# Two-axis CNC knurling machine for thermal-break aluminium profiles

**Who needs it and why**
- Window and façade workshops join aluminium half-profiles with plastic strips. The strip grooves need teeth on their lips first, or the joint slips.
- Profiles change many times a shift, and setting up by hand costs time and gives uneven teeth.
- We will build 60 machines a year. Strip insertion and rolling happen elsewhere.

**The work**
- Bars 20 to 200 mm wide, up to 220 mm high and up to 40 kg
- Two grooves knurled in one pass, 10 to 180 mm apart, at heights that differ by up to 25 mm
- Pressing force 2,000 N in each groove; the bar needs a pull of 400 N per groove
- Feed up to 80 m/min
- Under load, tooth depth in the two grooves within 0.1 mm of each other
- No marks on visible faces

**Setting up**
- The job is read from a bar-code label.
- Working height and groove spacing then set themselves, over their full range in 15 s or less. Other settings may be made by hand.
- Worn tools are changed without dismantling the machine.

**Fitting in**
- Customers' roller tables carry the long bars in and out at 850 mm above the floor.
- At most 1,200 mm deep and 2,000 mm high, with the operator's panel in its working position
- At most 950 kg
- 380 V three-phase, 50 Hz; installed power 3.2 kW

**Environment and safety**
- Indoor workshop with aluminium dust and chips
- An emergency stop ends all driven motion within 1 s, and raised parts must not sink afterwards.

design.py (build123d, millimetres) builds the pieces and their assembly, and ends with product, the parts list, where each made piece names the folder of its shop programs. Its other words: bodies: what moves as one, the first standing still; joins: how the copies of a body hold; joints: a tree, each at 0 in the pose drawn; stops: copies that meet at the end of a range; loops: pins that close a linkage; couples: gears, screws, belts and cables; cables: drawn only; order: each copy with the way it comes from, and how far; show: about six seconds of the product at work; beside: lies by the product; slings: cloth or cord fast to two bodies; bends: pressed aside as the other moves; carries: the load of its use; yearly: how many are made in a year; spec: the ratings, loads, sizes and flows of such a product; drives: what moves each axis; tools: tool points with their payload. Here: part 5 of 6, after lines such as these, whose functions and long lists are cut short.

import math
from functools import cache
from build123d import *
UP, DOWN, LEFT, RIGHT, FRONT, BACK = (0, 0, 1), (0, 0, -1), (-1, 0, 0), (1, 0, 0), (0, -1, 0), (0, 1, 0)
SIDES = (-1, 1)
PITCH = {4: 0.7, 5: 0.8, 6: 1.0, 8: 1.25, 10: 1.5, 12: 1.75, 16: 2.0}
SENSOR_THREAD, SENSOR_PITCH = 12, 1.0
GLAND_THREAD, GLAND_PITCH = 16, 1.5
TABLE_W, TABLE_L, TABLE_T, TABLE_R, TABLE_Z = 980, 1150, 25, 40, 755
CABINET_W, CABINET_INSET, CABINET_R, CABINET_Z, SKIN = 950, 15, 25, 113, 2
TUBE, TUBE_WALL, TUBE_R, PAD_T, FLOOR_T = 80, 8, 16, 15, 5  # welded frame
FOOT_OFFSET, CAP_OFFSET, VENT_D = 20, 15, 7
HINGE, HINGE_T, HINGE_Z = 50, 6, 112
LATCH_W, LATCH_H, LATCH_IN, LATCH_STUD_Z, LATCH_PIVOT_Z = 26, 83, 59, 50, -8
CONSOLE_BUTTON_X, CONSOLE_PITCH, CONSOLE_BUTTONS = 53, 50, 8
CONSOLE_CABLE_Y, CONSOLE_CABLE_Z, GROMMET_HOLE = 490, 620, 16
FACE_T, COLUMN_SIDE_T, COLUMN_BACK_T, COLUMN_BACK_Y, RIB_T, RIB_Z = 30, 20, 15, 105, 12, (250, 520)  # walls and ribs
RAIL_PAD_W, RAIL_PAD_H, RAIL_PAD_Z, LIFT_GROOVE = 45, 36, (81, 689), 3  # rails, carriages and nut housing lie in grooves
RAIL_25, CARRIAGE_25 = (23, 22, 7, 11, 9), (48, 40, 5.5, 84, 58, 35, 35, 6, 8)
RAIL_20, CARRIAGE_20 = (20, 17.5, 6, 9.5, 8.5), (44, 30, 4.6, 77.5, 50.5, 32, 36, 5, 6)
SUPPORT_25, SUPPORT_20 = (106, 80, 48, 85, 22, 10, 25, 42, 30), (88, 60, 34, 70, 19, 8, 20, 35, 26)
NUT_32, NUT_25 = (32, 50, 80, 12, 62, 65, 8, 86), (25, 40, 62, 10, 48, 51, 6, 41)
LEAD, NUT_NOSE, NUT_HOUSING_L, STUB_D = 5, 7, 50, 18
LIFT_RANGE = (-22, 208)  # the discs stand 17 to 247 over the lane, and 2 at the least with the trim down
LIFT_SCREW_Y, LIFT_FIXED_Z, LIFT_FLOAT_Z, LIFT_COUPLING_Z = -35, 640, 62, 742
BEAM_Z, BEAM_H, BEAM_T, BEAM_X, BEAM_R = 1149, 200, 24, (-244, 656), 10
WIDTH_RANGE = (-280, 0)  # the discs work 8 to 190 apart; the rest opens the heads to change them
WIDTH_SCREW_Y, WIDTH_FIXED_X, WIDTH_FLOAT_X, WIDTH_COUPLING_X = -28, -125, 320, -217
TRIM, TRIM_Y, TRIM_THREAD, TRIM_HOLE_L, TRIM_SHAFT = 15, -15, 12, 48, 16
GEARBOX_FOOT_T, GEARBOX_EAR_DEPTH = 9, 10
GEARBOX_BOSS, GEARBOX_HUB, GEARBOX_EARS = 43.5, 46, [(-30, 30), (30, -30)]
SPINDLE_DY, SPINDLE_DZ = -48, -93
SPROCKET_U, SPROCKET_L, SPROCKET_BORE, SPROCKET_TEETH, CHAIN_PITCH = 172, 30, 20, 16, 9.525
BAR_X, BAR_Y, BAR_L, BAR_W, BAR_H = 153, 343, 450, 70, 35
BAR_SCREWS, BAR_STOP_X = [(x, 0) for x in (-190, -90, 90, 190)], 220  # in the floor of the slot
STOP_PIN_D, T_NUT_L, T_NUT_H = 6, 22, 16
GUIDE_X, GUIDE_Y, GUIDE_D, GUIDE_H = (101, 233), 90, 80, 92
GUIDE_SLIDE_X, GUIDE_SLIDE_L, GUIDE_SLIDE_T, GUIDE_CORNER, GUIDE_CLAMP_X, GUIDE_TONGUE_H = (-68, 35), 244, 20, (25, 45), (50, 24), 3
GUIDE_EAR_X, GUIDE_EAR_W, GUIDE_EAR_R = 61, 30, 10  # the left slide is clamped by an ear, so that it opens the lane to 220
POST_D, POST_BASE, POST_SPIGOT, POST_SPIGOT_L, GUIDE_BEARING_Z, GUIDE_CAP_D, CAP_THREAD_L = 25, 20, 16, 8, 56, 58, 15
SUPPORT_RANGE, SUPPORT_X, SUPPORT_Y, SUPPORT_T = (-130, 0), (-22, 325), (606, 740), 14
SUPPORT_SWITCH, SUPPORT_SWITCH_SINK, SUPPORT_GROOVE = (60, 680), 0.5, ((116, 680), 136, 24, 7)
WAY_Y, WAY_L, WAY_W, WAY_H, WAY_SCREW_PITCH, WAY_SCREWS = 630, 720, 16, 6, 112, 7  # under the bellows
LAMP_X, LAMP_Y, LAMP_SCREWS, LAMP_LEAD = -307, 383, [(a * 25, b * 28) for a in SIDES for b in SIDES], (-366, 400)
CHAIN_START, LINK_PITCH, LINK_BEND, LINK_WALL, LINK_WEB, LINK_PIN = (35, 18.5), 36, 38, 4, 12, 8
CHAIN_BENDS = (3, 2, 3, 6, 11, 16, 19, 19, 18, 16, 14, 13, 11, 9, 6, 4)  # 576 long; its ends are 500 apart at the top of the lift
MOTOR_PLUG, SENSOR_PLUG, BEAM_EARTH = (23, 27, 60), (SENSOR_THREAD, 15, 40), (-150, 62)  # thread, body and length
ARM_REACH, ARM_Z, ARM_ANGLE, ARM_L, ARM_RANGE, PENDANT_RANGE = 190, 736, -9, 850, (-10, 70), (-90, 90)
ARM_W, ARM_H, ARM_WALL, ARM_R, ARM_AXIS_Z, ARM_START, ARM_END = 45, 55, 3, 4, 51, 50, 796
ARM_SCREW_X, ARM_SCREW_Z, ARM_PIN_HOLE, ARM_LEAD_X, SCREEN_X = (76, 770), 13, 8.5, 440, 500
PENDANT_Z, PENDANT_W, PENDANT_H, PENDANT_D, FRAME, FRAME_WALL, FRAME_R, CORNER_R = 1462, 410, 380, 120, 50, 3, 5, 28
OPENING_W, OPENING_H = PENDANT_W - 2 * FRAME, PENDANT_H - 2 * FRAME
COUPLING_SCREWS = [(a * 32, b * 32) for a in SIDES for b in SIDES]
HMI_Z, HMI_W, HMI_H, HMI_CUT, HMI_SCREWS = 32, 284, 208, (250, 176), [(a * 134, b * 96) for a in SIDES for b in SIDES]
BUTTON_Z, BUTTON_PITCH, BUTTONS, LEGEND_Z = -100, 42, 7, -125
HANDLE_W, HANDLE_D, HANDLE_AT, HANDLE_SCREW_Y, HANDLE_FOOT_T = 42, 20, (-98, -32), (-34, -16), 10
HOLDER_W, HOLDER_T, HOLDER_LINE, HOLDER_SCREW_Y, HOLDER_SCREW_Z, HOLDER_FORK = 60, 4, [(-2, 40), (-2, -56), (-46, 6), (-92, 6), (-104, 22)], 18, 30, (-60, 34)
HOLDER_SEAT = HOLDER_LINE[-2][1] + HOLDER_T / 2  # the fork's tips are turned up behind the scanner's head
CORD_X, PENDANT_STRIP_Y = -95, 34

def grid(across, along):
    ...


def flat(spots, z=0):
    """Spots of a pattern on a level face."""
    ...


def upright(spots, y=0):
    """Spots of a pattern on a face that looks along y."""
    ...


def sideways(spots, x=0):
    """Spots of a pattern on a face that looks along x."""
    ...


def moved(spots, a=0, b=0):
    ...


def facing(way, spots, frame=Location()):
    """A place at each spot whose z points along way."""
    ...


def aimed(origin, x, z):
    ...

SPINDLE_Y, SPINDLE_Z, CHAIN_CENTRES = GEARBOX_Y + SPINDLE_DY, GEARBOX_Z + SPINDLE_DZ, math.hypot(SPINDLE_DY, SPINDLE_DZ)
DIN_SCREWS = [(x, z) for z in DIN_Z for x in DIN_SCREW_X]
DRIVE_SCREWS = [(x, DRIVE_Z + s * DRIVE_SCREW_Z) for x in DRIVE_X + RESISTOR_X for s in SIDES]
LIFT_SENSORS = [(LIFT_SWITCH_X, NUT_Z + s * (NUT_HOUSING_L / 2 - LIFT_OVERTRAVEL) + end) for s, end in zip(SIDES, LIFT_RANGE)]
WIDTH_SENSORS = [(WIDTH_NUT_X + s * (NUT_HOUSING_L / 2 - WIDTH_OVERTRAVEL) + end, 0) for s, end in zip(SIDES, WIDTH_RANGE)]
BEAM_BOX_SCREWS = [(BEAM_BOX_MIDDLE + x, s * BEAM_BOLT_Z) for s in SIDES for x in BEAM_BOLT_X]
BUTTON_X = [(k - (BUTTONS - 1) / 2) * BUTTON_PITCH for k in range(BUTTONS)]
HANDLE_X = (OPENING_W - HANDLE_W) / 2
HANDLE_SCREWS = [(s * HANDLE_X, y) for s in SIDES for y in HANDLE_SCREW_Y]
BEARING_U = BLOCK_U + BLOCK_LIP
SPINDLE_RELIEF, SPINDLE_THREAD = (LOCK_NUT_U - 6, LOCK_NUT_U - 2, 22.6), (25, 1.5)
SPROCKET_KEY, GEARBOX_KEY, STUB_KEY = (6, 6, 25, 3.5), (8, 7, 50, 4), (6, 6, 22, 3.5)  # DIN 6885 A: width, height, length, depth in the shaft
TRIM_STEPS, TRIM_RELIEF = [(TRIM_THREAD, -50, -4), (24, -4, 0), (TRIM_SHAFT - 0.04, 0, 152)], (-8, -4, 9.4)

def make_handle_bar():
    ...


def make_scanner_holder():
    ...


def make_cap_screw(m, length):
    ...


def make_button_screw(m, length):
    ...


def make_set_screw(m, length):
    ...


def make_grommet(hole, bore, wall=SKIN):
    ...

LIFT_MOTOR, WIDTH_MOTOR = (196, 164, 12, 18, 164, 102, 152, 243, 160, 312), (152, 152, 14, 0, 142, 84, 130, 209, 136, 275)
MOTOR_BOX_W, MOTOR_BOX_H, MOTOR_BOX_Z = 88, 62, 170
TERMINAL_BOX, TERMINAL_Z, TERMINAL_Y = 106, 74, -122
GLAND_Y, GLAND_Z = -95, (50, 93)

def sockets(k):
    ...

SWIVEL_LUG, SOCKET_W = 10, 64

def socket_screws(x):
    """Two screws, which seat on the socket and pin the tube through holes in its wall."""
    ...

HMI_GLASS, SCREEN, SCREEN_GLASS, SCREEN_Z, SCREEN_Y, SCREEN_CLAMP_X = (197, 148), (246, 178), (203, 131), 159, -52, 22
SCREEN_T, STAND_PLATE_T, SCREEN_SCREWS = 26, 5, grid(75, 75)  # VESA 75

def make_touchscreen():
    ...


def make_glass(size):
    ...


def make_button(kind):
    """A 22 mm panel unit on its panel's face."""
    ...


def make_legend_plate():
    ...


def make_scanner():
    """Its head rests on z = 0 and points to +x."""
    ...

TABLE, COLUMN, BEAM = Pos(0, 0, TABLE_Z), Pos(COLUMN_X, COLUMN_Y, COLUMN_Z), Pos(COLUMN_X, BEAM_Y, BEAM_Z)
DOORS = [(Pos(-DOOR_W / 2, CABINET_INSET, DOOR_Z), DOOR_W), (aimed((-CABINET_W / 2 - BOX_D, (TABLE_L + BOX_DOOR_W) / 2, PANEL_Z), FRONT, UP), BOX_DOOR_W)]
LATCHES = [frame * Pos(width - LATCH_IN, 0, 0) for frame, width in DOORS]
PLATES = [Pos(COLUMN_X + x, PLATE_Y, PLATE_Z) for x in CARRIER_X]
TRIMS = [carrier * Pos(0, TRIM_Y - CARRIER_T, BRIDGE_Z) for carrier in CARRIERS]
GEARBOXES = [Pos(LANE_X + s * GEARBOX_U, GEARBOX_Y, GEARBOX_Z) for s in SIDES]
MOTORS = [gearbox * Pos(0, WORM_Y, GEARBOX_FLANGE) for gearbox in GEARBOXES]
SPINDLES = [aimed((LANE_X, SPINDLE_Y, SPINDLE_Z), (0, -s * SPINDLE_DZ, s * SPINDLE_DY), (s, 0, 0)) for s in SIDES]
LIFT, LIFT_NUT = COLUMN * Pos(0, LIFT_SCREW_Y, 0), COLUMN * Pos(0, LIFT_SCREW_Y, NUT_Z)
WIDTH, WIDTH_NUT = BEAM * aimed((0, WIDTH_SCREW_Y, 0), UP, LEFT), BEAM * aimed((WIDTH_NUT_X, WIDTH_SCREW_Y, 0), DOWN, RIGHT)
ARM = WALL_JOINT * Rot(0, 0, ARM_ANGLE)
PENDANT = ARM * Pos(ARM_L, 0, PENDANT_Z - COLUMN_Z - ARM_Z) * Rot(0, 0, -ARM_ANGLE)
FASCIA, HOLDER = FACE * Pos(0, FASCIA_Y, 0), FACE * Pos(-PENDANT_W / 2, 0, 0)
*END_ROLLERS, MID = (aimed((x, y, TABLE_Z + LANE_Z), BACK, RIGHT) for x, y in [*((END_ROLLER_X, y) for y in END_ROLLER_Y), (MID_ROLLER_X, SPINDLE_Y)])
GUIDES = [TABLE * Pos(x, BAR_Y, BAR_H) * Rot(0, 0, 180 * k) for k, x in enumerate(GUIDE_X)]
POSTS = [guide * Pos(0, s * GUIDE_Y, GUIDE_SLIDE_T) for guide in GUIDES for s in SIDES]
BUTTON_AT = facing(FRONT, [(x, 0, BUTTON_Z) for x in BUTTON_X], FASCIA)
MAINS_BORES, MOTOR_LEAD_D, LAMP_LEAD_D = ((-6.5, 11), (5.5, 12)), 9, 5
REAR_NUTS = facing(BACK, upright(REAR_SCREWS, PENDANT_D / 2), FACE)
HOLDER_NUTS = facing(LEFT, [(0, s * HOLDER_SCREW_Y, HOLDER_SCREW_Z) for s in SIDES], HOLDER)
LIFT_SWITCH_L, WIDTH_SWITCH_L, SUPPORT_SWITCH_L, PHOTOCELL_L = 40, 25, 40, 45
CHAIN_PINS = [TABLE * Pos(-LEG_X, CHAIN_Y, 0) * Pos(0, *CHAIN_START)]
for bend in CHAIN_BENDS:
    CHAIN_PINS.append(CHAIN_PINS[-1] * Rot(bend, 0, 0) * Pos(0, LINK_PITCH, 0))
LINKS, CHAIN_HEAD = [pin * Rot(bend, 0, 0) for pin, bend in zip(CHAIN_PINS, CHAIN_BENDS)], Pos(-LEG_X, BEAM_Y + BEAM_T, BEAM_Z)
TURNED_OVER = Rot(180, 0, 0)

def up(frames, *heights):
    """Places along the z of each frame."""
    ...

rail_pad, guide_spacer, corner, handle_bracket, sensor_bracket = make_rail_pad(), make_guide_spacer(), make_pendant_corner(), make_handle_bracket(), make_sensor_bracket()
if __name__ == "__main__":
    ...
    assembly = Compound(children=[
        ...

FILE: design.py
        *[place * make_button_screw(4, 8) for place in up(REAR_NUTS, SKIN)],  # Pendant back screw
        FASCIA * Pos(0, 0, HMI_Z) * make_touchscreen(),  # Touchscreen-1
        FASCIA * Pos(0, -5, HMI_Z) * make_glass(HMI_GLASS),  # Touchscreen glass-1
        *[place * make_button_screw(4, 8) for place in facing(BACK, upright(moved(HMI_SCREWS, 0, HMI_Z), SKIN), FASCIA)],  # Touchscreen screw
        BUTTON_AT[0] * make_button("pilot"),  # Power lamp-1
        *[place * make_button("selector") for place in BUTTON_AT[1:3]],  # Selector
        BUTTON_AT[4] * make_button("lamp"),  # Red lamp-1
        BUTTON_AT[5] * make_button("lamp"),  # Green lamp-1
        BUTTON_AT[6] * make_button("mushroom"),  # Stop button-1
        *[FASCIA * Pos(x, 0, LEGEND_Z) * make_legend_plate() for x in BUTTON_X],  # Legend plate
        *[PENDANT * Pos(s * HANDLE_X, 0, -PENDANT_H) * handle_bracket for s in SIDES],  # Handle bracket
        *[place * make_cap_screw(5, 12) for place in facing(UP, flat(HANDLE_SCREWS, FRAME_WALL - PENDANT_H), PENDANT)],  # Handle screw
        PENDANT * aimed((-OPENING_W / 2, HANDLE_AT[0], HANDLE_AT[1] - PENDANT_H), BACK, RIGHT) * make_handle_bar(),  # Handle bar-1
        *[place * make_set_screw(5, 5) for place in facing(DOWN, [(s * HANDLE_X, HANDLE_AT[0], HANDLE_AT[1] - PENDANT_H - HANDLE_D / 2 - 5) for s in SIDES], PENDANT)],  # Handle bar screw
        PENDANT * Pos(CORD_X, 0, -PENDANT_H) * TURNED_OVER * make_grommet(GROMMET_HOLE, 10, FRAME_WALL),  # Tube grommet-2
        PENDANT * Pos(CORD_X, 0, FRAME - PENDANT_H) * make_grommet(GROMMET_HOLE, 10, FRAME_WALL),  # Tube grommet-3
        HOLDER * make_scanner_holder(),  # Scanner holder-1
        *[place * make_button_screw(4, 12) for place in up(HOLDER_NUTS, HOLDER_T)],  # Holder screw
        HOLDER * Pos(0, 0, HOLDER_SEAT) * make_scanner(),  # Scanner-1
    ])


def copies(name, count, batch=0):
    """The names of one batch of a piece's copies."""
    return [f"{name}-{batch * count + k + 1}" for k in range(count)]


def one(*names):
    return [f"{name}-1" for name in names]


def each(batch, **counts):
    return [copy for name, count in counts.items() for copy in copies(name.replace("_", " "), count, batch)]


def spot(frame, x=0, y=0, z=0):
    return [round(v, 3) for v in (frame * Pos(x, y, z)).position]


def made(name, material, finish, **more):
    return {name: {"folder": name.lower().replace(" ", "_"), "material": material, "finish": finish, **more}}


def bought(name, what, finish=None, grams=None, material=None, threads=None, **more):
    given = {"finish": finish, "grams": grams, "material": material, "threads": threads}
    return {name: {"bought": what, **{key: value for key, value in given.items() if value}, **more}}


def thread(male, d, start, end, pitch=None):
    return [{"male": male, "d": d, "pitch": pitch or PITCH[d], "from": list(start), "to": list(end)}]


def tapped_holes(way, spots, d, depth, pitch=None):
    return [t for p in spots for t in thread(False, d, p, Vector(p) - Vector(way) * depth, pitch)]


def put(names, way=None, travel=200, **more):
    step = {"put": [names] if isinstance(names, str) else names, **more}
    return {**step, "from": list(way), "travel": travel} if way else step


def group(name, *steps):
    return {"group": name, "steps": list(steps)}


STEEL, SHEET, BRIGHT, SHAFTING, ALLOY, EXTRUDED = "mild steel S235", "steel DC01", "free-cutting steel 11SMnPb30", "hardened shaft steel", "aluminium 6061-T6", "aluminium 6063-T6"
GREY, SILVER, NAVY, BLUE, PLATED, BLACK, CREAM = "#b3b1a6 paint", "#aab3ad paint", "#2e2e4c paint", "#27426f paint", "nickel", "blackened steel", "#e9e4a4 plastic"
MOTOR_BLACK, MOTOR_GREY, JOINT_GREY, FRAME_WHITE = "#2d2d31 paint", "#a5a39b paint", "#a9aca4 paint", "#dcdcd6 paint"
LIFT_DRIVE = "helical geared motor 0.4 kW 380 V 1400 rpm 4.5:1 with 24 V spring brake and encoder"
WIDTH_DRIVE = "helical geared motor 0.2 kW 380 V 1400 rpm 4.5:1 with encoder"
WORM_DRIVE = "worm gearbox NMRV050 7.5:1 with motor IEC 80 B14 1.1 kW 380 V 2800 rpm"
LAMP_UNIT, CHAIN_UNIT, SCREEN_UNIT = "long-arm machine lamp 24 V 10 W", "cable chain 27 x 50 R55, 16 links of 36, with end brackets", "9 inch panel computer 24 V 10 W"
HINGE_UNIT, LATCH_UNIT, HMI_UNIT = "die-cast butt hinge 50 x 50", "flush quarter-turn cam latch 26 x 83 with key lock", "touchscreen 9.7 inch 24 V 12 W"
WALL_UNIT, ELBOW_UNIT = "support arm wall joint 55 x 45 with friction ring", "support arm elbow coupling 55 x 45 with friction ring"
ISOLATOR_UNIT = "main isolator 3-pole 380 V 25 A with shrouds, unswitched earth terminal and 6 mm door shaft, rail clip"
BUTTON_THREAD = thread(True, 22, (0, 0, 0), (0, 0, -16), 1)
SCREWS = {
    "ISO4762 M4x8": ["Drive screw"], "ISO4762 M4x10": ["Sensor bracket screw"], "ISO4762 M5x12": ["Handle screw"], "ISO4762 M5x16": ["Beam back screw"], "ISO4762 M5x20": ["Width rail screw"],
    "ISO4762 M5x40": ["Carrier screw"], "ISO4762 M6x10": ["Console screw", "Bellows screw", "Earth screw"], "ISO4762 M6x12": ["Mounting plate screw", "Chain screw", "Pendant flange screw"], "ISO4762 M6x16": ["Lamp screw", "Beam screw", "Guide bar screw"],
    "ISO4762 M6x20": ["Width nut screw", "Width housing screw"], "ISO4762 M6x25": ["Lift rail screw"], "ISO4762 M6x35": ["Bridge screw"],
    "ISO4762 M8x16": ["End screw"], "ISO4762 M8x20": ["Wall joint screw", "Mid shaft screw"], "ISO4762 M8x25": ["Lift nut screw", "Block screw", "Lift housing screw"],
    "ISO4762 M8x30": ["Motor bolt", "Motor plate screw", "Gearbox screw"], "ISO4762 M8x35": ["Beam flange screw"], "ISO4762 M8x40": ["Spacer screw", "Lock screw"],
    "ISO4762 M8x55": ["Mid stand screw"], "ISO4762 M8x65": ["Width support screw"],
    "ISO4762 M8x70": ["Cover screw", "Stand screw"], "ISO4762 M10x20": ["Stop screw"], "ISO4762 M10x30": ["Cap screw", "Support clamp screw"], "ISO4762 M10x40": ["Guide clamp screw"], "ISO4762 M10x80": ["Lift support screw"],
    "ISO4762 M10x120": ["Post screw"], "ISO4762 M12x45": ["Column bolt"], "ISO4026 M5x5": ["Handle bar screw"], "ISO4026 M6x8": ["Trim collar screw"],
    "ISO4026 M6x10": ["Coupling screw"], "ISO4026 M6x12": ["Jack screw"]}
PLATED_PARTS = {
    "ISO10642 M5x10": ["Hinge screw"], "ISO10642 M5x16": ["Bearing cover screw", "Disc screw", "Way screw"], "ISO10642 M10x40": ["Table screw"],
    "ISO7380 M4x6": ["Mounting rail screw"], "ISO7380 M4x8": ["Fascia screw", "Pendant back screw", "Touchscreen screw", "Strip screw", "Isolator handle screw"],
    "ISO7380 M8x12": ["Shaft cap screw"], "ISO7380 M8x16": ["Arm screw"], "ISO4017 M5x12": ["Shaft bolt", "Collar bolt", "Head plate bolt"], "ISO7380 M4x12": ["Corner screw", "Screen screw", "Holder screw"], "ISO4032 M4": ["Latch nut"], "ISO4035 M16": ["Foot nut"],
    "ISO7089 M8": ["Lock washer"], "ISO7089 M10": ["Guide washer", "Support washer"], "ISO7040 M8": ["Gearbox nut"], "CLINCH M4": ["Sheet nut", "Isolator handle nut"], "CLINCH M5": ["Hinge nut"],
    "STUD M4x8": ["Latch stud"], "STUD M6x12": ["Earth stud"], "ISO4032 M6": ["Earth nut"], "STANDOFF M6x16": ["Standoff"],
    "ISO2338 5x12": ["Disc pin"], "ISO2338 5x24": ["Handwheel pin"], "ISO2338 6x20": ["Guide stop", "Width housing dowel"],
    "ISO2338 8x24": ["Block dowel", "Cap dowel", "Motor plate dowel", "Spacer dowel"],
    "ISO2338 10x40": ["Column dowel"], "BEARING 6004": ["Roller bearing outer ring", "Roller bearing inner ring"]}


def axis_parts(axis, rail, carriage, screw, nut, support, drive, motor, grams):
    """The bought parts of one ball screw axis."""
    size, journal = f"{support[6]}", support[6]
    guide, ball_screw = f"profile rail guide {rail}", f"ball screw {screw} with nut, ends machined"
    fixed, floating = f"fixed support unit BK{size} with paired angular-contact bearings", f"floating support unit BF{size}"
    seat = support[7] + journal / 2
    return (bought(f"{axis} rail", guide, "steel", grams[0], "steel")
            | bought(f"{axis} carriage", guide, "steel", grams[1], "steel", tapped_holes(FRONT, upright(grid(*carriage[5:7]), -carriage[1]), *carriage[7:]))
            | bought(f"{axis} screw", ball_screw, "steel", grams[2], "steel", thread(True, journal, (0, 0, seat), (0, 0, seat + 16), 1.5))
            | bought(f"{axis} nut", ball_screw, "steel", grams[3], "steel")
            | bought(f"{axis} fixed support", fixed, BLACK, grams[4], "steel") | bought(f"{axis} fixed bearing", fixed, BLACK, 150, "steel")
            | bought(f"{axis} floating support", floating, BLACK, grams[5], "steel") | bought(f"{axis} floating bearing", floating, BLACK, 70, "steel")
            | bought(f"{axis} lock nut", f"precision lock nut M{size}x1.5", BLACK, 55, "steel", thread(False, journal, (0, 0, 0), (0, 0, 13), 1.5))
            | bought(f"{axis} motor", drive, MOTOR_BLACK, grams[6], "aluminium",
                     tapped_holes(RIGHT, [(motor[3] + MOTOR_BOX_W / 2, motor[6] / 2 + 32, MOTOR_BOX_Z + s * 16) for s in SIDES], 16, 10, 1.5))
            | bought(f"{axis} motor shaft", drive, "steel", 220, "steel"))


PIECES = [
    *(made(name, STEEL, GREY) for name in ("Leg", "Side rail", "Cross rail", "Leg cap", "Floor pan", "Door stop")),
    made("Foot pad", STEEL, GREY, threads=tapped_holes(DOWN, [(FOOT_OFFSET, 0, 0)], 16, PAD_T)),
    *(made(name, SHEET, GREY) for name in ("Front skin", "Rear skin", "Left skin", "Right skin", "Box shell", "Box lid", "Front door", "Box door")),
    made("Table", STEEL, "#b4b5b4 paint", threads=tapped_holes(UP, flat([LAMP_LEAD]), GLAND_THREAD, TABLE_T, GLAND_PITCH) + tapped_holes(UP, flat([SUPPORT_SWITCH]), SENSOR_THREAD, TABLE_T, SENSOR_PITCH)), made("Mounting plate", "galvanised steel DX51D", "zinc steel"),
    made("Console shell", SHEET, NAVY), made("Console end", SHEET, NAVY), made("Console strap", STEEL, NAVY),
    made("Column face", STEEL, SILVER, threads=tapped_holes(FRONT, upright(LIFT_SENSORS), SENSOR_THREAD, FACE_T, SENSOR_PITCH)),
    *(made(name, STEEL, SILVER) for name in ("Rail pad", "Column side", "Column arm side", "Column back", "Column rib", "Column foot", "Beam tube", "Beam tube end", "Beam flange")),
    made("Column cap", STEEL, "#66686a paint"), made("Motor plate", STEEL, BLACK),
    made("Beam", STEEL, PLATED, threads=tapped_holes(FRONT, upright(WIDTH_SENSORS), SENSOR_THREAD, BEAM_T - LIFT_GROOVE, SENSOR_PITCH)),
    *(made(name, STEEL, PLATED) for name in ("Datum spacer", "Carrier", "Bridge", "Roller stand", "Mid stand", "Support base", "Guide bar", "Guide slide", "Left guide slide", "Bearing cover", "Spindle block")),
    made("Support way", "steel C45", BLACK), made("Mid core", STEEL, BLACK), made("Mid washer", SHEET, BLACK), made("Seal sleeve", "steel C45", "steel"),
    made("Entry stand", STEEL, NAVY),
    *(made(f"{side} head plate", STEEL, PLATED, threads=tapped_holes(UP, [(0, TRIM_Y, 0)], TRIM_THREAD, TRIM_HOLE_L)) for side in ("Left", "Right")),
    made("Trim screw", "steel C45", BLACK, threads=thread(True, TRIM_THREAD, (0, 0, TRIM_RELIEF[0]), (0, 0, TRIM_STEPS[0][1]))),
    made("Lift nut housing", STEEL, BLACK), made("Width nut housing", STEEL, BLACK), made("Coupling", BRIGHT, PLATED),
    made("Spindle", "alloy steel 42CrMo4", "steel", threads=thread(True, SPINDLE_THREAD[0], (0, 0, SPINDLE_RELIEF[1]), (0, 0, SPROCKET_U), SPINDLE_THREAD[1])),
    made("Stub shaft", "steel C45", BLACK), made("Knurling disc", "tool steel O1", BLACK),
    *(made(name, BRIGHT, BLACK) for name in ("Inner spacer", "Outer spacer", "End washer", "Collar", "Mid collar", "Guide post", "Guide spacer")),
    *(made(f"Cover {part}", SHEET, BLUE) for part in ("band", "side", "back")), *(made(f"Cover {part}", STEEL, "zinc steel") for part in ("post", "spacer")),
    made("Sensor bracket", EXTRUDED, "aluminium"),
    made("End shaft", SHAFTING, "chrome"), made("Mid shaft", "steel C45", "chrome"), made("Guide cap", BRIGHT, "chrome"),
    *(made(name, "PA6", CREAM) for name in ("End roller", "Mid roller", "Guide roller")),
    *(made(name, EXTRUDED, FRAME_WHITE) for name in ("Arm tube", "Pendant top", "Pendant bottom", "Pendant left", "Pendant right", "Handle bar")),
    made("Pendant corner", ALLOY, "#4c4e50 paint"), made("Fascia", "aluminium 5052-H32", "#232326 paint"), made("Pendant back", "aluminium 5052-H32", FRAME_WHITE),
    made("Handle bracket", ALLOY, "#a09a8a paint"), made("Scanner holder", STEEL, "black paint"),
    *(bought(name, what, BLACK) for what, names in SCREWS.items() for name in names),
    *(bought(name, what) for what, names in PLATED_PARTS.items() for name in names),
    axis_parts("Lift", "HGR25 with HGH25CA", CARRIAGE_25, "32 x 5", NUT_32, SUPPORT_25, LIFT_DRIVE, LIFT_MOTOR, (1900, 510, 3900, 1000, 2300, 1400, 14000)),
    axis_parts("Width", "HGR20 with HGH20CA", CARRIAGE_20, "25 x 5", NUT_25, SUPPORT_20, WIDTH_DRIVE, WIDTH_MOTOR, (1080, 300, 1900, 400, 1200, 750, 8000)),
    bought("Worm gearbox", WORM_DRIVE, "#9fa0a0 paint", 2200, "aluminium",
           [t for way in (LEFT, RIGHT) for t in tapped_holes(way, sideways(GEARBOX_EARS, way[0] * GEARBOX_BOSS), 8, GEARBOX_EAR_DEPTH)]),
    bought("Worm", WORM_DRIVE, "steel", 350, "steel"), bought("Worm wheel", WORM_DRIVE, "bronze", 1000, "bronze"), bought("Spindle rotor", WORM_DRIVE, "steel", 2600, "steel"),
    *(bought(f"{name} spindle motor", WORM_DRIVE, MOTOR_GREY, 7900, "aluminium", tapped_holes((-s, 0, 0), [(-s * TERMINAL_BOX / 2, GLAND_Y, z)], 16, 10, 1.5))
      for name, s, z in zip(("Left", "Right"), SIDES, GLAND_Z)),
    bought("Shaft cap", "protective cap for NMRV050", "#232c48 plastic", 25, "PP"),
    *(bought(f"Spindle bearing {part} ring", "sealed angular-contact ball bearing 7205 B 2RS for paired mounting, greased for life, 25 x 52 x 15", "steel", grams, "steel") for part, grams in (("outer", 85), ("inner", 45))),
    bought("Shaft seal", "radial lip seal 32 x 45 x 7", "black rubber", 10, "rubber NBR"),
    *(bought(f"Mid bearing {part} ring", "sealed double-row angular-contact ball bearing 3205 2RS, 25 x 52 x 20.6", "steel", grams, "steel") for part, grams in (("outer", 115), ("inner", 65))),
    bought("Grease nipple", "grease nipple DIN 71412 A M6", "zinc steel", 3, "steel", thread(True, 6, (0, 0, 0), (0, 0, -5.5))),
    bought("Spindle nut", "self-locking lock nut KMK 5, M25x1.5", "steel", 35, "steel", thread(False, SPINDLE_THREAD[0], (0, 0, 0), (0, 0, 9), SPINDLE_THREAD[1])),
    bought("Safety washer", "ribbed safety washer 8.4 x 13 x 0.8", BLACK, 0.5, "steel"),
    bought("Rivet nut", "flush blind rivet nut M4 for 3 mm", "zinc steel", 1.2, "steel", tapped_holes(UP, [(0, 0, 0)], 4, 9)),
    *(bought(name, "parallel key DIN 6885 A {}x{}x{}".format(*key), "steel", None, "steel") for name, key in (("Coupling key", STUB_KEY), ("Gearbox key", GEARBOX_KEY), ("Sprocket key", SPROCKET_KEY))),
    bought("Sprocket", "duplex sprocket 06B-2, 16 teeth, bore 20 with keyway", BLACK, 230, "steel"), bought("Roller chain", "duplex roller chain 06B-2, pitch 9.525, 362 mm", BLACK, 280, "steel"),
    bought("Handwheel", "scalloped handwheel 120, bore 16", "black plastic", 260, "bakelite"),
    bought("Trim collar", "set collar DIN 705 A 16", BLACK, 38, "steel", tapped_holes(FRONT, [(0, -14, 6)], 6, 6)),
    bought("T-nut", "T-slot nut DIN 508 M10 x 14", BLACK, 40, "steel", tapped_holes(UP, [(0, 0, T_NUT_H / 2)], 10, T_NUT_H)),
    bought("Levelling foot", "levelling foot 68, M16 x 110", "zinc steel", 600, "steel", thread(True, 16, (0, 0, 44), (0, 0, 150))),
    bought("Fixed leaf", HINGE_UNIT, "black paint", 40, "zinc"), bought("Door leaf", HINGE_UNIT, "black paint", 36, "zinc"),
    bought("Latch case", LATCH_UNIT, NAVY, 150, "zinc"), bought("Latch cam", LATCH_UNIT, "chrome", 45, "steel"),
    bought("Mounting rail", "top-hat rail EN 60715 35 x 7.5", "zinc steel", 170, "steel"),
    bought("Isolator", ISOLATOR_UNIT, "#c8c8c4 plastic", 250, "PA6"), bought("Isolator shaft", ISOLATOR_UNIT, "zinc steel", 57, "steel"),
    bought("Isolator handle", "padlockable door handle 66 x 66 with door interlock, for a 6 mm shaft", "#c8323c plastic", 70, "PA6"),
    bought("Breaker", "circuit breaker 3-pole 380 V 16 A, rail clip", "white plastic", 330, "PA6"),
    bought("Contactor", "contactor 3-pole 18 A with mirror contact, coil 24 V, rail clip", "#55585c plastic", 380, "PA6"),
    bought("Safety relay", "two-channel safety relay 24 V 2 W with instant and delayed contacts, feedback and reset inputs, rail clip", "yellow plastic", 200, "PA6"),
    bought("Brake relay", "relay 24 V 6 A, rail clip", "orange plastic", 70, "PA6"),
    bought("Power supply", "power supply 380 V to 24 V 5 A 120 W, rail clip", "aluminium", 650, "aluminium"),
    bought("PLC", "PLC 24 V 10 W, 24 inputs, 16 outputs, two positioning axes, rail clip", "#3c3f44 plastic", 650, "ABS V0"),
    bought("Terminal strip", "terminal strip 48 x 2.5 mm2, rail clip", "grey plastic", 450, "PA6"), bought("Earth bar", "earth terminal block, rail clip", "#6aa83a plastic", 120, "PA6"),
    bought("Barrier strip", "barrier terminal strip, 24 poles, 15 A", "black plastic", 110, "PA6"),
    bought("Earth washer", "serrated lock washer DIN 6798 A 6.4", "zinc steel", 0.4, "steel"), bought("Earth lug", "crimp ring terminal M6, 2.5 mm2", "zinc steel", 1.5, "copper"),
    bought("Axis drive", "closed-loop vector drive 380 V 0.4 kW 1.5 A with encoder input, torque limit and safe torque off", "#2b2d31 plastic", 1100, "ABS V0"),
    bought("Inverter", "frequency inverter 380 V 1.5 kW 3.8 A with motor overload protection, brake chopper and safe torque off", "#2b2d31 plastic", 1300, "ABS V0"),
    bought("Braking resistor", "aluminium-clad braking resistor 400 ohm, 3 kJ a stop", "aluminium", 280, "aluminium"),
    *(bought(f"{axis} switch", f"inductive proximity switch M12x1 x {length}, 24 V, flush, {reach} mm", "brass", 20, "brass", thread(True, SENSOR_THREAD, (0, 0, 0), (0, 0, length), SENSOR_PITCH))
      for axis, length, reach in (("Lift", LIFT_SWITCH_L, 4), ("Width", WIDTH_SWITCH_L, 2), ("Support", SUPPORT_SWITCH_L, 2))),
    bought("Photocell", "diffuse photocell M12x1, 24 V, 100 mm", PLATED, 25, "brass", thread(True, SENSOR_THREAD, (0, 0, 0), (0, 0, PHOTOCELL_L), SENSOR_PITCH)),
    *(bought(name, "sensor nut M12x1", PLATED, 4, "brass", thread(False, SENSOR_THREAD, (0, 0, 0), (0, 0, 4), SENSOR_PITCH)) for name in ("Photocell nut", "Switch nut")),
    *(bought(name, f"cable gland M16x1.5 for {d} mm", "black plastic", 8, "PA6", thread(True, GLAND_THREAD, (0, 0, 0), (0, 0, -8), GLAND_PITCH)) for name, d in (("Motor gland", MOTOR_LEAD_D), ("Lamp gland", LAMP_LEAD_D))),
    bought("Mains gland", "cable gland M32x1.5 for two cables", "black plastic", 30, "PA6", thread(True, 32, (0, 0, 0), (0, 0, -8), 1.5)),
    bought("Mains gland nut", "gland nut M32x1.5", "black plastic", 6, "PA6", thread(False, 32, (0, 0, 0), (0, 0, 6), 1.5)),
    *(bought(name, what, "black rubber", None, "rubber EPDM") for name, what in (("Edge guard", "edge guard for 2 mm sheet"), ("Blanking grommet", "blind grommet 22"),
      ("Harness grommet", "grommet 25 x 16"), ("Console grommet", "grommet 16 x 10 for 2 mm"), ("Tube grommet", "grommet 16 x 10 for 3 mm"),
      ("Pendant grommet", "grommet 25 x 19 for 3 mm"), ("Column grommet", "grommet 25 x 19 for 15 mm"), ("Cable grip", "split strain relief grommet 40 for 8 mm, six cables"),
      ("Rail grommet", "grommet 40 x 33 for 8 mm"), ("Access plug", "blind grommet 40 for 15 mm"), ("Beam grommet", "grommet 32 x 16 for 8 mm"), ("Door seal", "self-adhesive door seal profile 15 x 6"))),
    *(bought(name, what, "black rubber", None, "rubber NBR") for name, what in (("Oil plug", "blind grommet 16"), ("Lift buffer", "buffer sleeve 60 x 50 x 38"))),
    bought("Filter fan", "snap-in filter fan 24 V 5 W, 60 m3/h, 148 x 148", "#c8c8c4 plastic", 420, "ABS V0"),
    bought("Mains plug", "plug IEC 60309 380 V 16 A, five poles", "#b8262a plastic", 190, "PA6"),
    *(bought(name, f"{what} 22 mm, 24 V", finish, 45, "PC", BUTTON_THREAD) for name, what, finish in (
        ("Green button", "green push button", "#2f8a68 plastic"), ("Red button", "red push button", "#c2504e plastic"), ("Selector", "selector switch", "black plastic"),
        ("Power lamp", "white pilot lamp", "white plastic"), ("Red lamp", "red pilot lamp", "#f0402c plastic"), ("Green lamp", "green pilot lamp", "#14d690 plastic"),
        ("Stop button", "two-channel emergency stop button", "#c8323c plastic"))),
    bought("Button nut", "ring nut M22x1", "black plastic", 3, "PA6", thread(False, 22, (0, 0, 0), (0, 0, 5), 1)),
    bought("Legend plate", "self-adhesive legend plate 24 x 10", "#c9c860 plastic", 0.3, "ABS"),
    bought("Touchscreen", HMI_UNIT, "#47474a plastic", 1100, "ABS V0", tapped_holes(BACK, upright(HMI_SCREWS), 4, 7)), bought("Touchscreen glass", HMI_UNIT, "#7fc6d2 plastic", 150, "glass"),
    bought("Info screen", SCREEN_UNIT, "white plastic", 700, "ABS V0", tapped_holes(BACK, upright(SCREEN_SCREWS, SCREEN_T), 4, 9)),
    bought("Info screen glass", SCREEN_UNIT, "#cfe2f4 plastic", 130, "glass"),
    bought("Screen clamp", "clamp stand VESA 75 with aerial", "black paint", 380, "aluminium", tapped_holes(DOWN, [(0, 0, -ARM_H / 2 - 21)], 8, 8)),
    bought("Clamp knob", "star knob 58 with stud M8 x 36", "black plastic", 45, "PA6", thread(True, 8, (0, 0, 0), (0, 0, -36))),
    bought("Scanner", "corded barcode scanner 5 V 1.5 W", "#1e1e20 plastic", 150, "ABS"),
    bought("Wall joint", WALL_UNIT, JOINT_GREY, 1500, "aluminium"),
    *(bought(name, unit, JOINT_GREY, grams, "aluminium", tapped_holes(BACK, socket_screws(x), 8, (SOCKET_W - ARM_W) / 2))
      for name, unit, grams, x in (("Wall joint head", WALL_UNIT, 1400, ARM_SCREW_X[0]), ("Elbow", ELBOW_UNIT, 1800, ARM_SCREW_X[1]))),
    bought("Pendant flange", ELBOW_UNIT, JOINT_GREY, 480, "aluminium", tapped_holes(DOWN, flat(COUPLING_SCREWS), 6, 13)),
    *(bought(f"Lamp {part}", LAMP_UNIT, finish, grams, material) for part, finish, grams, material in (
        ("arm", "#1c1c22 paint", 600, "aluminium"), ("tube", "chrome", 110, "steel"), ("yoke", "black plastic", 90, "PA6"), ("head", "aluminium", 450, "aluminium"),
        ("grip", "black plastic", 30, "PA6"), ("bezel", "black plastic", 12, "PA6"), ("glass", "clear", 33, "glass"), ("knob", "chrome", 25, "steel"))),
    *(bought(f"Chain {part}", CHAIN_UNIT, "black plastic", grams, "PA6") for part, grams in (("foot", 45), ("link", 16), ("head", 35))),
    bought("Long bellows", "coated fabric way bellows 44 x 16, 250 to 390 long, with end frames", "#2c2c2e plastic", 90, "fabric"),
    bought("Short bellows", "coated fabric way bellows 44 x 16, 80 to 220 long, with end frames", "#2c2c2e plastic", 60, "fabric"),
    bought("Motor sockets", "shielded socket box with two keyed M23 power sockets, 380 V 20 A", "#3a3c40 paint", 320, "aluminium", [t for p in sockets(0) for t in thread(True, MOTOR_PLUG[0], p, Vector(p) + (0, 0, 12), 1)]),
    bought("Sensor sockets", "sensor distributor with four keyed M12 sockets, 24 V", "#3a3c40 plastic", 110, "PA6", tapped_holes(UP, sockets(1), SENSOR_THREAD, 9, SENSOR_PITCH)),
    bought("Motor plug", "keyed power plug M23, 6 poles, 380 V 20 A", PLATED, 110, "zinc", tapped_holes(DOWN, [(0, 0, 0)], MOTOR_PLUG[0], 14, 1)),
    bought("Sensor plug", "keyed sensor plug M12, 4 poles, 24 V", "black plastic", 14, "PA6", thread(True, SENSOR_THREAD, (0, 0, 0), (0, 0, -7), SENSOR_PITCH)),
]

HANDS, DOOR_NAMES, LYING_NAMES = ("left", "right"), ("front", "box"), ("entry roller", "exit roller", "mid roller")
HEAD_PLATES, SPINDLE_MOTORS, DOOR_LEAVES = one("Left head plate", "Right head plate"), one("Left spindle motor", "Right spindle motor"), one("Front door", "Box door")
LYING_ROLLERS, GUIDE_SLIDES = copies("End roller", 2) + one("Mid roller"), one("Left guide slide", "Guide slide")
SWITCHGEAR = one("PLC", "Power supply", "Brake relay", "Safety relay", "Contactor", "Breaker")
PLATE_NUTS = len(DIN_SCREWS + DRIVE_SCREWS)
ISOLATOR = one("Isolator", "Isolator shaft")
PENDANT_UNITS = one("Power lamp", "Red lamp", "Green lamp", "Stop button") + copies("Selector", 2) + ["Green button-5"]
PENDANT_NUTS = copies("Button nut", CONSOLE_BUTTONS + BUTTONS)[CONSOLE_BUTTONS:]
LAMP_PARTS = one("Lamp arm", "Lamp tube", "Lamp yoke", "Lamp head", "Lamp grip", "Lamp bezel", "Lamp glass") + copies("Lamp knob", 2)


def carrier_parts(k):
    return each(k, Carrier=1, Carrier_screw=16, Bridge=1, Bridge_screw=4, Lock_washer=3, Lock_screw=3)


def earth_point(k):
    return each(k, Earth_stud=1, Earth_washer=1, Earth_lug=1, Earth_nut=1)


def shaft_end(k, first, count):
    """End washers and screws of head k: the spindle's, then the stub shaft's two."""
    return [copy for name in ("End washer", "Safety washer", "End screw") for copy in copies(name, 3, k)[first:first + count]]


BODIES = {
    "frame": one("Table"),
    "lift screw": one("Lift screw", "Lift fixed bearing", "Lift floating bearing", "Lift lock nut", "Lift motor shaft") + each(0, Coupling=1, Coupling_key=2, Coupling_screw=2),
    "beam": one("Beam", "Lift nut", "Lift nut housing", "Width fixed support", "Width floating support", "Motor plate", "Width motor", "Chain head",
                "Lift buffer", "Grease nipple", "Beam tube", "Beam grommet", "Motor sockets", "Sensor sockets", "Earth screw")
    + each(0, Lift_carriage=4, Lift_nut_screw=6, Beam_screw=16, Lift_housing_screw=4, Width_rail=2, Width_rail_screw=16, Width_support_screw=6, Motor_plate_screw=3,
           Motor_plate_dowel=2, Datum_spacer=2, Spacer_screw=6, Spacer_dowel=4, Beam_back_screw=6, Width_switch=2, Beam_tube_end=2, Beam_flange=2, Beam_flange_screw=len(BEAM_BOX_SCREWS),
           Motor_plug=2, Sensor_plug=4) + each(3, Earth_washer=1, Earth_lug=1)
    + each(1, Motor_bolt=4, Motor_gland=2, Switch_nut=2, Stop_screw=2) + carrier_parts(1),
    "width screw": one("Width screw", "Width fixed bearing", "Width floating bearing", "Width lock nut", "Width motor shaft") + each(1, Coupling=1, Coupling_key=2, Coupling_screw=2),
    "left carrier": one("Width nut", "Width nut housing") + each(0, Width_carriage=4, Width_nut_screw=6, Width_housing_screw=4, Width_housing_dowel=2) + carrier_parts(0),
    "support": one("Support base", "Mid shaft", "Mid collar", "Mid washer") + each(0, Mid_stand=2, Mid_stand_screw=4, Mid_shaft_screw=2, Mid_bearing_inner_ring=2)
    + each(2, Shaft_bolt=2, Bellows_screw=2) + ["Collar bolt-5"],
    "mid roller": one("Mid roller", "Mid core") + copies("Mid bearing outer ring", 2),
    "arm": one("Wall joint head", "Arm tube", "Tube grommet", "Elbow", "Info screen", "Info screen glass", "Screen clamp", "Clamp knob") + each(0, Arm_screw=4, Screen_screw=4),
    "pendant": one("Pendant flange", "Pendant top", "Pendant bottom", "Pendant left", "Pendant right", "Fascia", "Pendant back", "Touchscreen", "Touchscreen glass", "Handle bar",
                   "Scanner holder", "Scanner") + copies("Tube grommet", 3)[1:] + each(1, Barrier_strip=1, Strip_screw=2) + PENDANT_UNITS + PENDANT_NUTS
    + each(0, Pendant_flange_screw=4, Pendant_grommet=2, Rivet_nut=12, Pendant_corner=4, Corner_screw=8, Fascia_screw=4, Pendant_back_screw=4, Touchscreen_screw=4, Legend_plate=BUTTONS, Handle_bracket=2,
           Handle_screw=4, Handle_bar_screw=2, Holder_screw=2),
}
JOINTS = [
    {"name": "lift", "type": "slide", "on": "frame", "moves": "beam", "at": spot(LIFT_NUT), "axis": UP, "range": LIFT_RANGE},
    {"name": "lift screw", "type": "hinge", "on": "frame", "moves": "lift screw", "at": spot(LIFT, z=LIFT_FIXED_Z), "axis": UP},
    {"name": "width", "type": "slide", "on": "beam", "moves": "left carrier", "at": spot(WIDTH_NUT), "axis": RIGHT, "range": WIDTH_RANGE},
    {"name": "width screw", "type": "hinge", "on": "beam", "moves": "width screw", "at": spot(WIDTH, z=-WIDTH_FIXED_X), "axis": RIGHT},
    {"name": "support", "type": "slide", "on": "frame", "moves": "support", "at": spot(TABLE, sum(SUPPORT_X) / 2, WAY_Y, WAY_H / 2), "axis": RIGHT, "range": SUPPORT_RANGE,
     "holds_by": one("Support washer", "Support base")},
    {"name": "mid roller", "type": "hinge", "on": "support", "moves": "mid roller", "at": spot(MID), "axis": LEFT},
    {"name": "arm swivel", "type": "hinge", "on": "frame", "moves": "arm", "at": spot(ARM), "axis": UP, "range": ARM_RANGE, "holds_by": one("Wall joint head", "Wall joint")},
    {"name": "pendant swivel", "type": "hinge", "on": "arm", "moves": "pendant", "at": spot(PENDANT, z=20), "axis": UP, "range": PENDANT_RANGE, "holds_by": one("Pendant flange", "Elbow")},
]
COUPLES = [{"follows": f"{axis} screw", "drive": axis, "ratio": -360 / LEAD, "between": one(f"{axis.title()} screw", f"{axis.title()} nut"), "unit": True} for axis in ("lift", "width")]
STOPS = [{"joint": joint, "at": at, "between": pair} for joint, at, pair in (
    ("lift", LIFT_RANGE[0], one("Lift nut housing", "Stop screw")), ("lift", LIFT_RANGE[1], one("Lift buffer", "Lift fixed support")),
    *(("support", at, one("Support base", "Support clamp screw")) for at in SUPPORT_RANGE),
    ("width", WIDTH_RANGE[0], one("Width nut", "Width fixed support")), ("width", WIDTH_RANGE[1], ["Width nut housing-1", "Stop screw-3"]),
    *(("arm swivel", at, one("Wall joint head", "Wall joint")) for at in ARM_RANGE), *(("pendant swivel", at, one("Pendant flange", "Elbow")) for at in PENDANT_RANGE))]
# 0.4 kW and 0.2 kW at 310 rpm give 11.7 and 5.8 N m at screws of 5 mm lead; 1.1 kW through 7.5:1 at 85% gives 23.9 N m at 373 rpm, which is 94 m/min at the disc's rim
# The lift drive's torque limit holds its push on the bar, with the beam's weight, to 5 kN, and a following error then stops it; the mid roller's bearings bear 14 kN each
DRIVES = [{"joint": "lift", "by": one("Lift motor", "Lift motor shaft"), "rated": 12000, "peak": 18000, "speed": 25, "brake": True},
          {"joint": "width", "by": one("Width motor", "Width motor shaft"), "rated": 6000, "peak": 9000, "speed": 25}]
WELDS = [
    *((f"Leg-{leg}", f"{name}-{k}") for name, ends in (("Side rail", ((1, 4), (2, 3))), ("Cross rail", ((1, 2), (3, 4)))) for k in range(1, 5) for leg in ends[(k - 1) % 2]),
    *((f"Cross rail-{k}", f"Side rail-{side}") for k in (5, 6) for side in (3, 4)), *((f"Leg-{k}", f"{name}-{k}") for k in range(1, 5) for name in ("Foot pad", "Leg cap")),
    *(("Floor pan-1", rail) for rail in each(0, Side_rail=2, Cross_rail=2)),
    *((f"{skin} skin-1", f"Leg-{leg}") for skin, legs in (("Front", (1, 2)), ("Rear", (3, 4)), ("Left", (1, 4)), ("Right", (2, 3))) for leg in legs),
    *((f"{skin} skin-1", f"Side rail-{rail}") for skin, rails in (("Left", (1, 3)), ("Right", (2, 4))) for rail in rails),
    ("Box shell-1", "Left skin-1"), *((wall, lid) for wall in one("Box shell", "Left skin") for lid in copies("Box lid", 2)), ("Door stop-1", "Front skin-1"), ("Door stop-2", "Box shell-1"),
    *(("Console shell-1", part) for part in each(0, Console_end=2, Console_strap=2)),
    *((a, b) for a in one("Column side", "Column arm side") for b in one("Column face", "Column back", "Column foot")), ("Column face-1", "Column foot-1"), ("Column back-1", "Column foot-1"),
    *((pad, "Column face-1") for pad in copies("Rail pad", 2)), *((part, "Beam tube-1") for part in each(0, Beam_tube_end=2, Beam_flange=2)),
    *((rib, b) for rib in copies("Column rib", 2) for b in one("Column face", "Column side", "Column arm side")), *zip(copies("Cover band", 2), copies("Cover side", 2)),
]
PRESSED = [
    *((nut, sheet) for k, sheet in enumerate(one("Front skin", "Front door", "Box shell", "Box door")) for nut in copies("Hinge nut", 4, k)),
    *((post, "Left skin-1") for post in copies("Standoff", 4)), *((pin, "Table-1") for pin in copies("Column dowel", 2)), *((pin, "Guide bar-1") for pin in copies("Guide stop", 2)),
    *zip(copies("Sheet nut", PLATE_NUTS + 2), one("Mounting plate") * PLATE_NUTS + one("Right skin") * 2), *zip(copies("Earth stud", 3), one("Mounting plate", "Left skin", "Box door")),
    *((part, f"{holder}-1") for name, count, holder in (("Isolator handle nut", 2, "Box door"), ("Cap dowel", 2, "Column face"), ("Motor plate dowel", 2, "Beam"), ("Spacer dowel", 4, "Beam"),
      ("Width housing dowel", 2, "Width nut housing"), ("Mid bearing outer ring", 2, "Mid core"), ("Mid roller", 1, "Mid core"), ("Lift buffer", 1, "Lift nut")) for part in copies(name, count)),
]
JOINS = [[a, b, "snap"] for a, b in (one("Edge guard", "Left skin"), one("Blanking grommet", "Box shell"), one("Filter fan", "Box shell"), one("Harness grommet", "Left skin"), one("Console grommet", "Right skin"),
                                     one("Tube grommet", "Arm tube"), *((f"Tube grommet-{k}", "Pendant bottom-1") for k in (2, 3)),
                                     *((grommet, "Pendant top-1") for grommet in copies("Pendant grommet", 2)), *((grommet, "Side rail-3") for grommet in one("Cable grip", "Rail grommet")),
                                     *((grommet, "Column back-1") for grommet in each(0, Access_plug=2, Column_grommet=1)),
                                     one("Beam grommet", "Beam tube"), *zip(copies("Oil plug", 2), copies("Cover side", 2)))]
JOINS += [[nut, f"Pendant {tube}-1", "crimp"] for nut, tube in zip(copies("Rivet nut", 12), (["left"] * 2 + ["right"] * 2) * 2 + ["left"] * 2 + ["bottom"] * 2)]
JOINS += [[unit, "Mounting rail-1", "clamp"] for unit in SWITCHGEAR + ISOLATOR[:1]] + [[unit, "Mounting rail-2", "clamp"] for unit in one("Terminal strip", "Earth bar")]
JOINS += [[plate, "Fascia-1", "glue"] for plate in copies("Legend plate", BUTTONS)] + [["Info screen glass-1", "Info screen-1", "glue"], ["Door seal-1", "Box shell-1", "glue"], ["Scanner-1", "Scanner holder-1", "rests"]]

GUIDE_TOUCH = GUIDE_X[1] - GUIDE_X[0] - GUIDE_SLIDE_X[1] - GUIDE_EAR_X  # the rollers then stand 16 apart
TRIM_TURNS = 360 * TRIM / PITCH[TRIM_THREAD]

for k, (s, hand) in enumerate(zip(SIDES, HANDS)):
    holder, n = ("left carrier", "beam")[k], k + 1
    BODIES |= {
        f"{hand} trim wheel": each(k, Trim_screw=1, Trim_collar=1, Trim_collar_screw=1, Handwheel=1, Handwheel_pin=1),
        f"{hand} head": [HEAD_PLATES[k], SPINDLE_MOTORS[k], f"Motor gland-{5 + k}"] + each(
            k, Worm_gearbox=1, Gearbox_screw=4, Gearbox_nut=4, Block_screw=4, Block_dowel=2, Jack_screw=1, Spindle_block=1, Bearing_cover=1, Bearing_cover_screw=4, Shaft_seal=2, Spindle_bearing_outer_ring=2, Outer_spacer=1,
            Roller_chain=1, Shaft_cap=1, Shaft_cap_screw=2, Cover_band=1, Cover_side=1, Cover_back=1, Cover_spacer=2, Cover_post=2, Cover_screw=2,
            Oil_plug=1, Head_plate_bolt=1, Sensor_bracket=1, Sensor_bracket_screw=2, Photocell=1, Photocell_nut=2),
        f"{hand} spindle": each(k, Spindle=1, Spindle_bearing_inner_ring=2, Inner_spacer=1, Seal_sleeve=1, Spindle_nut=1, Knurling_disc=1, Disc_screw=4, Disc_pin=1)
        + each(2 * k, Sprocket=1, Sprocket_key=1) + shaft_end(k, 0, 1),
        f"{hand} output": each(k, Worm_wheel=1, Stub_shaft=1, Gearbox_key=1) + each(2 * k + 1, Sprocket=1, Sprocket_key=1) + shaft_end(k, 1, 2),
        f"{hand} rotor": each(k, Worm=1, Spindle_rotor=1),
        f"{hand} guide": [GUIDE_SLIDES[k]] + each(k, Guide_washer=1, Guide_clamp_screw=1, Guide_post=2, Guide_spacer=2, Guide_cap=2, Post_screw=2) + [f"T-nut-{n}"]
        + [ring for post in (0, 1) for ring in copies("Roller bearing inner ring", 2, 2 + 2 * k + post)],
        f"{DOOR_NAMES[k]} door": [DOOR_LEAVES[k]] + each(k, Door_leaf=2, Latch_case=1, Latch_stud=2, Latch_nut=2) + each(2 * k + 1, Hinge_nut=4, Hinge_screw=4)
        + (earth_point(2) + each(0, Isolator_handle=1, Isolator_handle_nut=2, Isolator_handle_screw=2)) * k,
        f"{DOOR_NAMES[k]} latch": [f"Latch cam-{n}"],
    }
    outward = BAR_X + s * (BAR_STOP_X - (STOP_PIN_D + T_NUT_L) / 2 + GUIDE_CLAMP_X[k]) - GUIDE_X[k]
    JOINTS += [
        {"name": f"{hand} trim", "type": "slide", "on": holder, "moves": f"{hand} head", "at": spot(PLATES[k]), "axis": UP, "range": [-TRIM, TRIM],
         "holds_by": [f"Lock washer-{3 * k + 1}", HEAD_PLATES[k]]},
        {"name": f"{hand} trim wheel", "type": "hinge", "on": holder, "moves": f"{hand} trim wheel", "at": spot(TRIMS[k]), "axis": DOWN, "range": [-TRIM_TURNS, TRIM_TURNS]},
        {"name": f"{hand} spindle", "type": "hinge", "on": f"{hand} head", "moves": f"{hand} spindle", "at": spot(SPINDLES[k], z=BEARING_U), "axis": RIGHT},
        {"name": f"{hand} output", "type": "hinge", "on": f"{hand} head", "moves": f"{hand} output", "at": spot(GEARBOXES[k]), "axis": RIGHT},
        {"name": f"{hand} rotor", "type": "hinge", "on": f"{hand} head", "moves": f"{hand} rotor", "at": spot(MOTORS[k]), "axis": UP},
        {"name": f"{hand} guide", "type": "slide", "on": "frame", "moves": f"{hand} guide", "at": spot(GUIDES[k]), "axis": RIGHT, "range": sorted([outward, -s * GUIDE_TOUCH]),
         "holds_by": [f"T-nut-{n}", "Guide bar-1"]},
        {"name": f"{DOOR_NAMES[k]} door", "type": "hinge", "on": "frame", "moves": f"{DOOR_NAMES[k]} door", "at": spot(DOORS[k][0], y=-HINGE_T), "axis": DOWN, "range": [0, 180],
         "after": {f"{DOOR_NAMES[k]} latch": 90}},
        {"name": f"{DOOR_NAMES[k]} latch", "type": "hinge", "on": f"{DOOR_NAMES[k]} door", "moves": f"{DOOR_NAMES[k]} latch", "at": spot(LATCHES[k], z=LATCH_PIVOT_Z),
         "axis": (FRONT, LEFT)[k], "range": [0, 90], "holds_by": each(k, Latch_cam=1, Latch_case=1)},
    ]
    COUPLES += [
        {"follows": f"{hand} trim", "drive": f"{hand} trim wheel", "ratio": TRIM / TRIM_TURNS, "between": [HEAD_PLATES[k], f"Trim screw-{n}"]},
        {"follows": f"{hand} output", "drive": f"{hand} spindle", "between": copies("Sprocket", 2, k), "belt": f"Roller chain-{n}"},
        {"follows": f"{hand} rotor", "drive": f"{hand} output", "ratio": 7.5, "between": each(k, Worm=1, Worm_wheel=1), "unit": True},
    ]
    STOPS += [{"joint": joint, "at": at, "between": pair} for joint, at, pair in (
        *((f"{hand} trim", at, [HEAD_PLATES[k], f"Lock screw-{3 * k + 1}"]) for at in (-TRIM, TRIM)),
        (f"{hand} guide", outward, [f"T-nut-{n}", f"Guide stop-{n}"]), (f"{hand} guide", -s * GUIDE_TOUCH, GUIDE_SLIDES),
        (f"{DOOR_NAMES[k]} door", 0, [DOOR_LEAVES[k], f"Door stop-{n}"]), (f"{DOOR_NAMES[k]} door", 180, [f"Door leaf-{2 * n}", f"Fixed leaf-{2 * n}"]),
        *((f"{DOOR_NAMES[k]} latch", at, each(k, Latch_cam=1, Latch_case=1)) for at in (0, 90)))]
    DRIVES.append({"joint": f"{hand} spindle", "by": [SPINDLE_MOTORS[k], f"Spindle rotor-{n}"], "rated": 23.5, "peak": 35, "speed": 2240})
    PRESSED += [*((stud, DOOR_LEAVES[k]) for stud in copies("Latch stud", 2, k)), *((pin, HEAD_PLATES[k]) for pin in copies("Block dowel", 2, k)),
                (f"Shaft seal-{2 * n - 1}", f"Spindle block-{n}"), (f"Shaft seal-{2 * n}", f"Bearing cover-{n}"), each(k, Disc_pin=1, Spindle=1), each(k, Handwheel_pin=1, Trim_screw=1)]

for k, (name, roller) in enumerate(zip([*LYING_NAMES[:2], *(f"guide roller {n}" for n in range(1, 5))], each(0, End_roller=2, Guide_roller=4))):
    lying = k < len(END_ROLLERS)
    BODIES[name] = [roller] + copies("Roller bearing outer ring", 2, k)
    JOINTS.append({"name": name, "type": "hinge", "on": "frame" if lying else f"{HANDS[(k - 2) // 2]} guide", "moves": name,
                   "at": spot(END_ROLLERS[k]) if lying else spot(POSTS[k - 2], z=POST_BASE), "axis": LEFT if lying else UP})
    PRESSED += [(ring, roller) for ring in copies("Roller bearing outer ring", 2, k)]

CHAIN_BODIES = [f"chain link {k + 1}" for k in range(len(LINKS))]
for name, before, part, place, bend in zip(CHAIN_BODIES, ["frame", *CHAIN_BODIES], copies("Chain link", len(LINKS)), LINKS, CHAIN_BENDS):
    BODIES[name] = [part]
    JOINTS.append({"name": name, "type": "hinge", "on": before, "moves": name, "at": spot(place), "axis": RIGHT, "range": [-bend, LINK_BEND - bend], "limp": True})
LOOPS = [{"between": [CHAIN_BODIES[-1], "beam"], "at": spot(CHAIN_PINS[-1]), "axis": RIGHT}]


def earthing(k, way, travel):
    stud, *rest = earth_point(k)
    return [put(stud, -Vector(way), travel), *(put(part, way, travel) for part in rest)]


def bearing(kind, n):
    return [f"{kind} bearing outer ring-{n}", f"{kind} bearing inner ring-{n}"]


def screw_set(axis, drive_end, far_end):
    """A ball screw with its nut, nut housing and supports, built on the bench."""
    toward_flange = DOWN if axis == "Lift" else LEFT
    k = axis == "Width"
    return group(f"{axis} screw set", put(one(f"{axis} screw", f"{axis} nut")), put(one(f"{axis} nut housing"), [-v for v in toward_flange], 450),
                 put(copies(f"{axis} nut screw", 6), toward_flange, 450), put(copies("Width housing dowel", 2), FRONT, 30) if k else put("Lift buffer-1", UP, 450),
                 put(one(f"{axis} fixed support", f"{axis} fixed bearing"), drive_end), put(one(f"{axis} lock nut"), drive_end),
                 put(one(f"{axis} floating support", f"{axis} floating bearing"), far_end), put(f"Coupling key-{2 * k + 1}", BACK, 60), put(f"Coupling-{k + 1}", drive_end))


def gearmotor(axis, k, way):
    return [group(f"{axis} gearmotor", put(one(f"{axis} motor", f"{axis} motor shaft")), put(f"Coupling key-{2 * k + 2}", BACK, 200), put(copies("Motor gland", 2, k), (RIGHT, BACK)[k], 60)),
            put(f"@{axis} gearmotor", way), put(copies("Motor bolt", 4, k), way, 350), put(copies("Coupling screw", 2, k), FRONT, 150)]


def head(k):
    s, n, hand = SIDES[k], k + 1, HANDS[k]
    outside, inside, key_side = (s, 0, 0), (-s, 0, 0), (0, -SPINDLE_DY / CHAIN_CENTRES, -SPINDLE_DZ / CHAIN_CENTRES)
    washers, locks, screws = (copies(name, 3, k) for name in ("End washer", "Safety washer", "End screw"))
    return [
        group(f"{hand} bearing cover", put(f"Bearing cover-{n}"), put(f"Shaft seal-{2 * n}", outside, 30)),
        group(f"{hand} spindle", put(f"Spindle-{n}"), put(f"Disc pin-{n}", inside, 30)),
        group(f"{hand} spindle unit", put(f"Spindle block-{n}"), put(f"Shaft seal-{2 * n - 1}", inside, 30), put(bearing("Spindle", 2 * n - 1), outside, 80), put(f"@{hand} spindle", inside),
              put(f"Inner spacer-{n}", outside, 160), put(f"Outer spacer-{n}", outside, 160), put(bearing("Spindle", 2 * n), outside, 160), put(f"Seal sleeve-{n}", outside, 120),
              put(f"@{hand} bearing cover", outside, 120), put(copies("Bearing cover screw", 4, k), outside, 40), put(f"Spindle nut-{n}", outside, 80), put(f"Sprocket key-{2 * n - 1}", key_side, 50),
              put(f"Knurling disc-{n}", inside, 30), put(copies("Disc screw", 4, k), inside, 40), put(f"Sensor bracket-{n}", inside, 80), put(copies("Sensor bracket screw", 2, k), inside, 80),
              put(f"Photocell-{n}", UP, 80), put(f"Photocell nut-{2 * n - 1}", UP, 60), put(f"Photocell nut-{2 * n}", DOWN, 60)),
        group(f"{hand} stub shaft", put(f"Stub shaft-{n}"), put([f"Gearbox key-{n}", f"Sprocket key-{2 * n}"], key_side, 50)),
        group(f"{hand} gearmotor", put([SPINDLE_MOTORS[k]] + each(k, Worm_gearbox=1, Worm=1, Worm_wheel=1, Spindle_rotor=1)), put(f"Motor gland-{5 + k}", inside, 60),
              put(f"@{hand} stub shaft", outside), *(put(part[2], inside, 60) for part in (washers, locks, screws)), put(copies("Gearbox nut", 2, 2 * k), LEFT, 60),
              put(copies("Gearbox nut", 2, 2 * k + 1), RIGHT, 60), put(f"Shaft cap-{n}", inside, 60), put(copies("Shaft cap screw", 2, k), inside, 60)),
        group(f"{hand} cover", put(f"Cover side-{n}"), put(f"Cover band-{n}", inside, 80), put(f"Oil plug-{n}", outside, 30)),
        group(f"{hand} head", put(HEAD_PLATES[k]), put(copies("Block dowel", 2, k), FRONT, 40), put(f"@{hand} spindle unit", FRONT),
              put(copies("Block screw", 4, k), BACK, 50), put(f"Jack screw-{n}", DOWN, 40), put(f"@{hand} gearmotor", FRONT, 250),
              put(copies("Gearbox screw", 4, k), BACK, 50), put(copies("Cover spacer", 2, k), outside, 120), put(f"Cover back-{n}", outside, 120),
              put(copies("Sprocket", 2, k), outside, 80), *(put(part[:2], outside, 80) for part in (washers, locks, screws)), put(f"Roller chain-{n}", in_place="opened"),
              put(copies("Cover post", 2, k), outside, 120), put(f"@{hand} cover", outside, 120), put(copies("Cover screw", 2, k), outside, 120), put(f"Head plate bolt-{n}", FRONT, 40)),
        put(f"@{hand} head", path=[[0, 0, -33], [0, -120, 0], [0, 0, 700]]), put(copies("Lock washer", 3, k), FRONT, 300), put(copies("Lock screw", 3, k), FRONT, 300),
    ]


def trim(k):
    n = k + 1
    return [group(f"{HANDS[k]} trim", put(f"Bridge-{n}"), put(f"Trim screw-{n}", DOWN), put(f"Trim collar-{n}", UP), put(f"Trim collar screw-{n}", FRONT, 30), put(f"Handwheel-{n}", UP, 60),
                  put(f"Handwheel pin-{n}", BACK, 80)),
            put(f"@{HANDS[k]} trim", FRONT), put(copies("Bridge screw", 4, k), FRONT)]


def end_roller_set(k):
    first, stands = 2 * k + 1, copies(("Entry stand", "Roller stand")[k], 2)
    return [group(LYING_NAMES[k], put(LYING_ROLLERS[k]), put(bearing("Roller", first), LEFT, 40), put(bearing("Roller", first + 1), RIGHT, 40), put(f"End shaft-{k + 1}", RIGHT, 500),
                  put(f"Collar-{first}", LEFT), put(f"Collar-{first + 1}", RIGHT), put(copies("Collar bolt", 2, k), UP, 50), put(stands[0], LEFT, 60), put(stands[1], RIGHT, 60),
                  put(copies("Shaft bolt", 2, k), UP, 50)),
            put(f"@{LYING_NAMES[k]}", UP), put(copies("Stand screw", 4, k), UP)]


def mid_support():
    return [group("mid roller", put("Mid core-1"), put("Mid roller-1", RIGHT, 250), put("Mid shaft-1", RIGHT, 320), put(bearing("Mid", 1), LEFT, 100), put(bearing("Mid", 2), RIGHT, 60),
                  put("Mid collar-1", LEFT, 80), put("Collar bolt-5", UP, 50), put("Mid washer-1", RIGHT, 40), put("Mid stand-1", LEFT, 40), put("Mid stand-2", RIGHT, 40),
                  put("Mid shaft screw-1", LEFT, 40), put("Mid shaft screw-2", RIGHT, 40), put(copies("Shaft bolt", 2, 2), UP, 50)),
            put("Support way-1", UP), put(copies("Way screw", WAY_SCREWS), UP), put("Support base-1", UP), put(copies("Support washer", 2), UP), put(copies("Support clamp screw", 2), UP),
            put("@mid roller", UP), put(copies("Mid stand screw", 4), UP), put(one("Long bellows", "Short bellows"), UP), put(copies("Bellows screw", 6), UP)]


def guide(k):
    steps = []
    for post in (2 * k + 1, 2 * k + 2):
        steps += [group(f"guide roller {post}", put(f"Guide roller-{post}"), put(bearing("Roller", 3 + 2 * post), DOWN, 40), put(f"Guide spacer-{post}", UP, 100),
                        put(bearing("Roller", 4 + 2 * post), UP, 60))]
    return [*steps, group(f"{HANDS[k]} guide", put(GUIDE_SLIDES[k]), put(copies("Guide post", 2, k), UP, 40), *(put(f"@guide roller {2 * k + n}", UP, 120) for n in (1, 2)),
                          put(copies("Guide cap", 2, k), UP, 60), put(copies("Post screw", 2, k), DOWN, 150)),
            put(f"@{HANDS[k]} guide", UP), put(f"Guide washer-{k + 1}", UP), put(f"Guide clamp screw-{k + 1}", UP)]
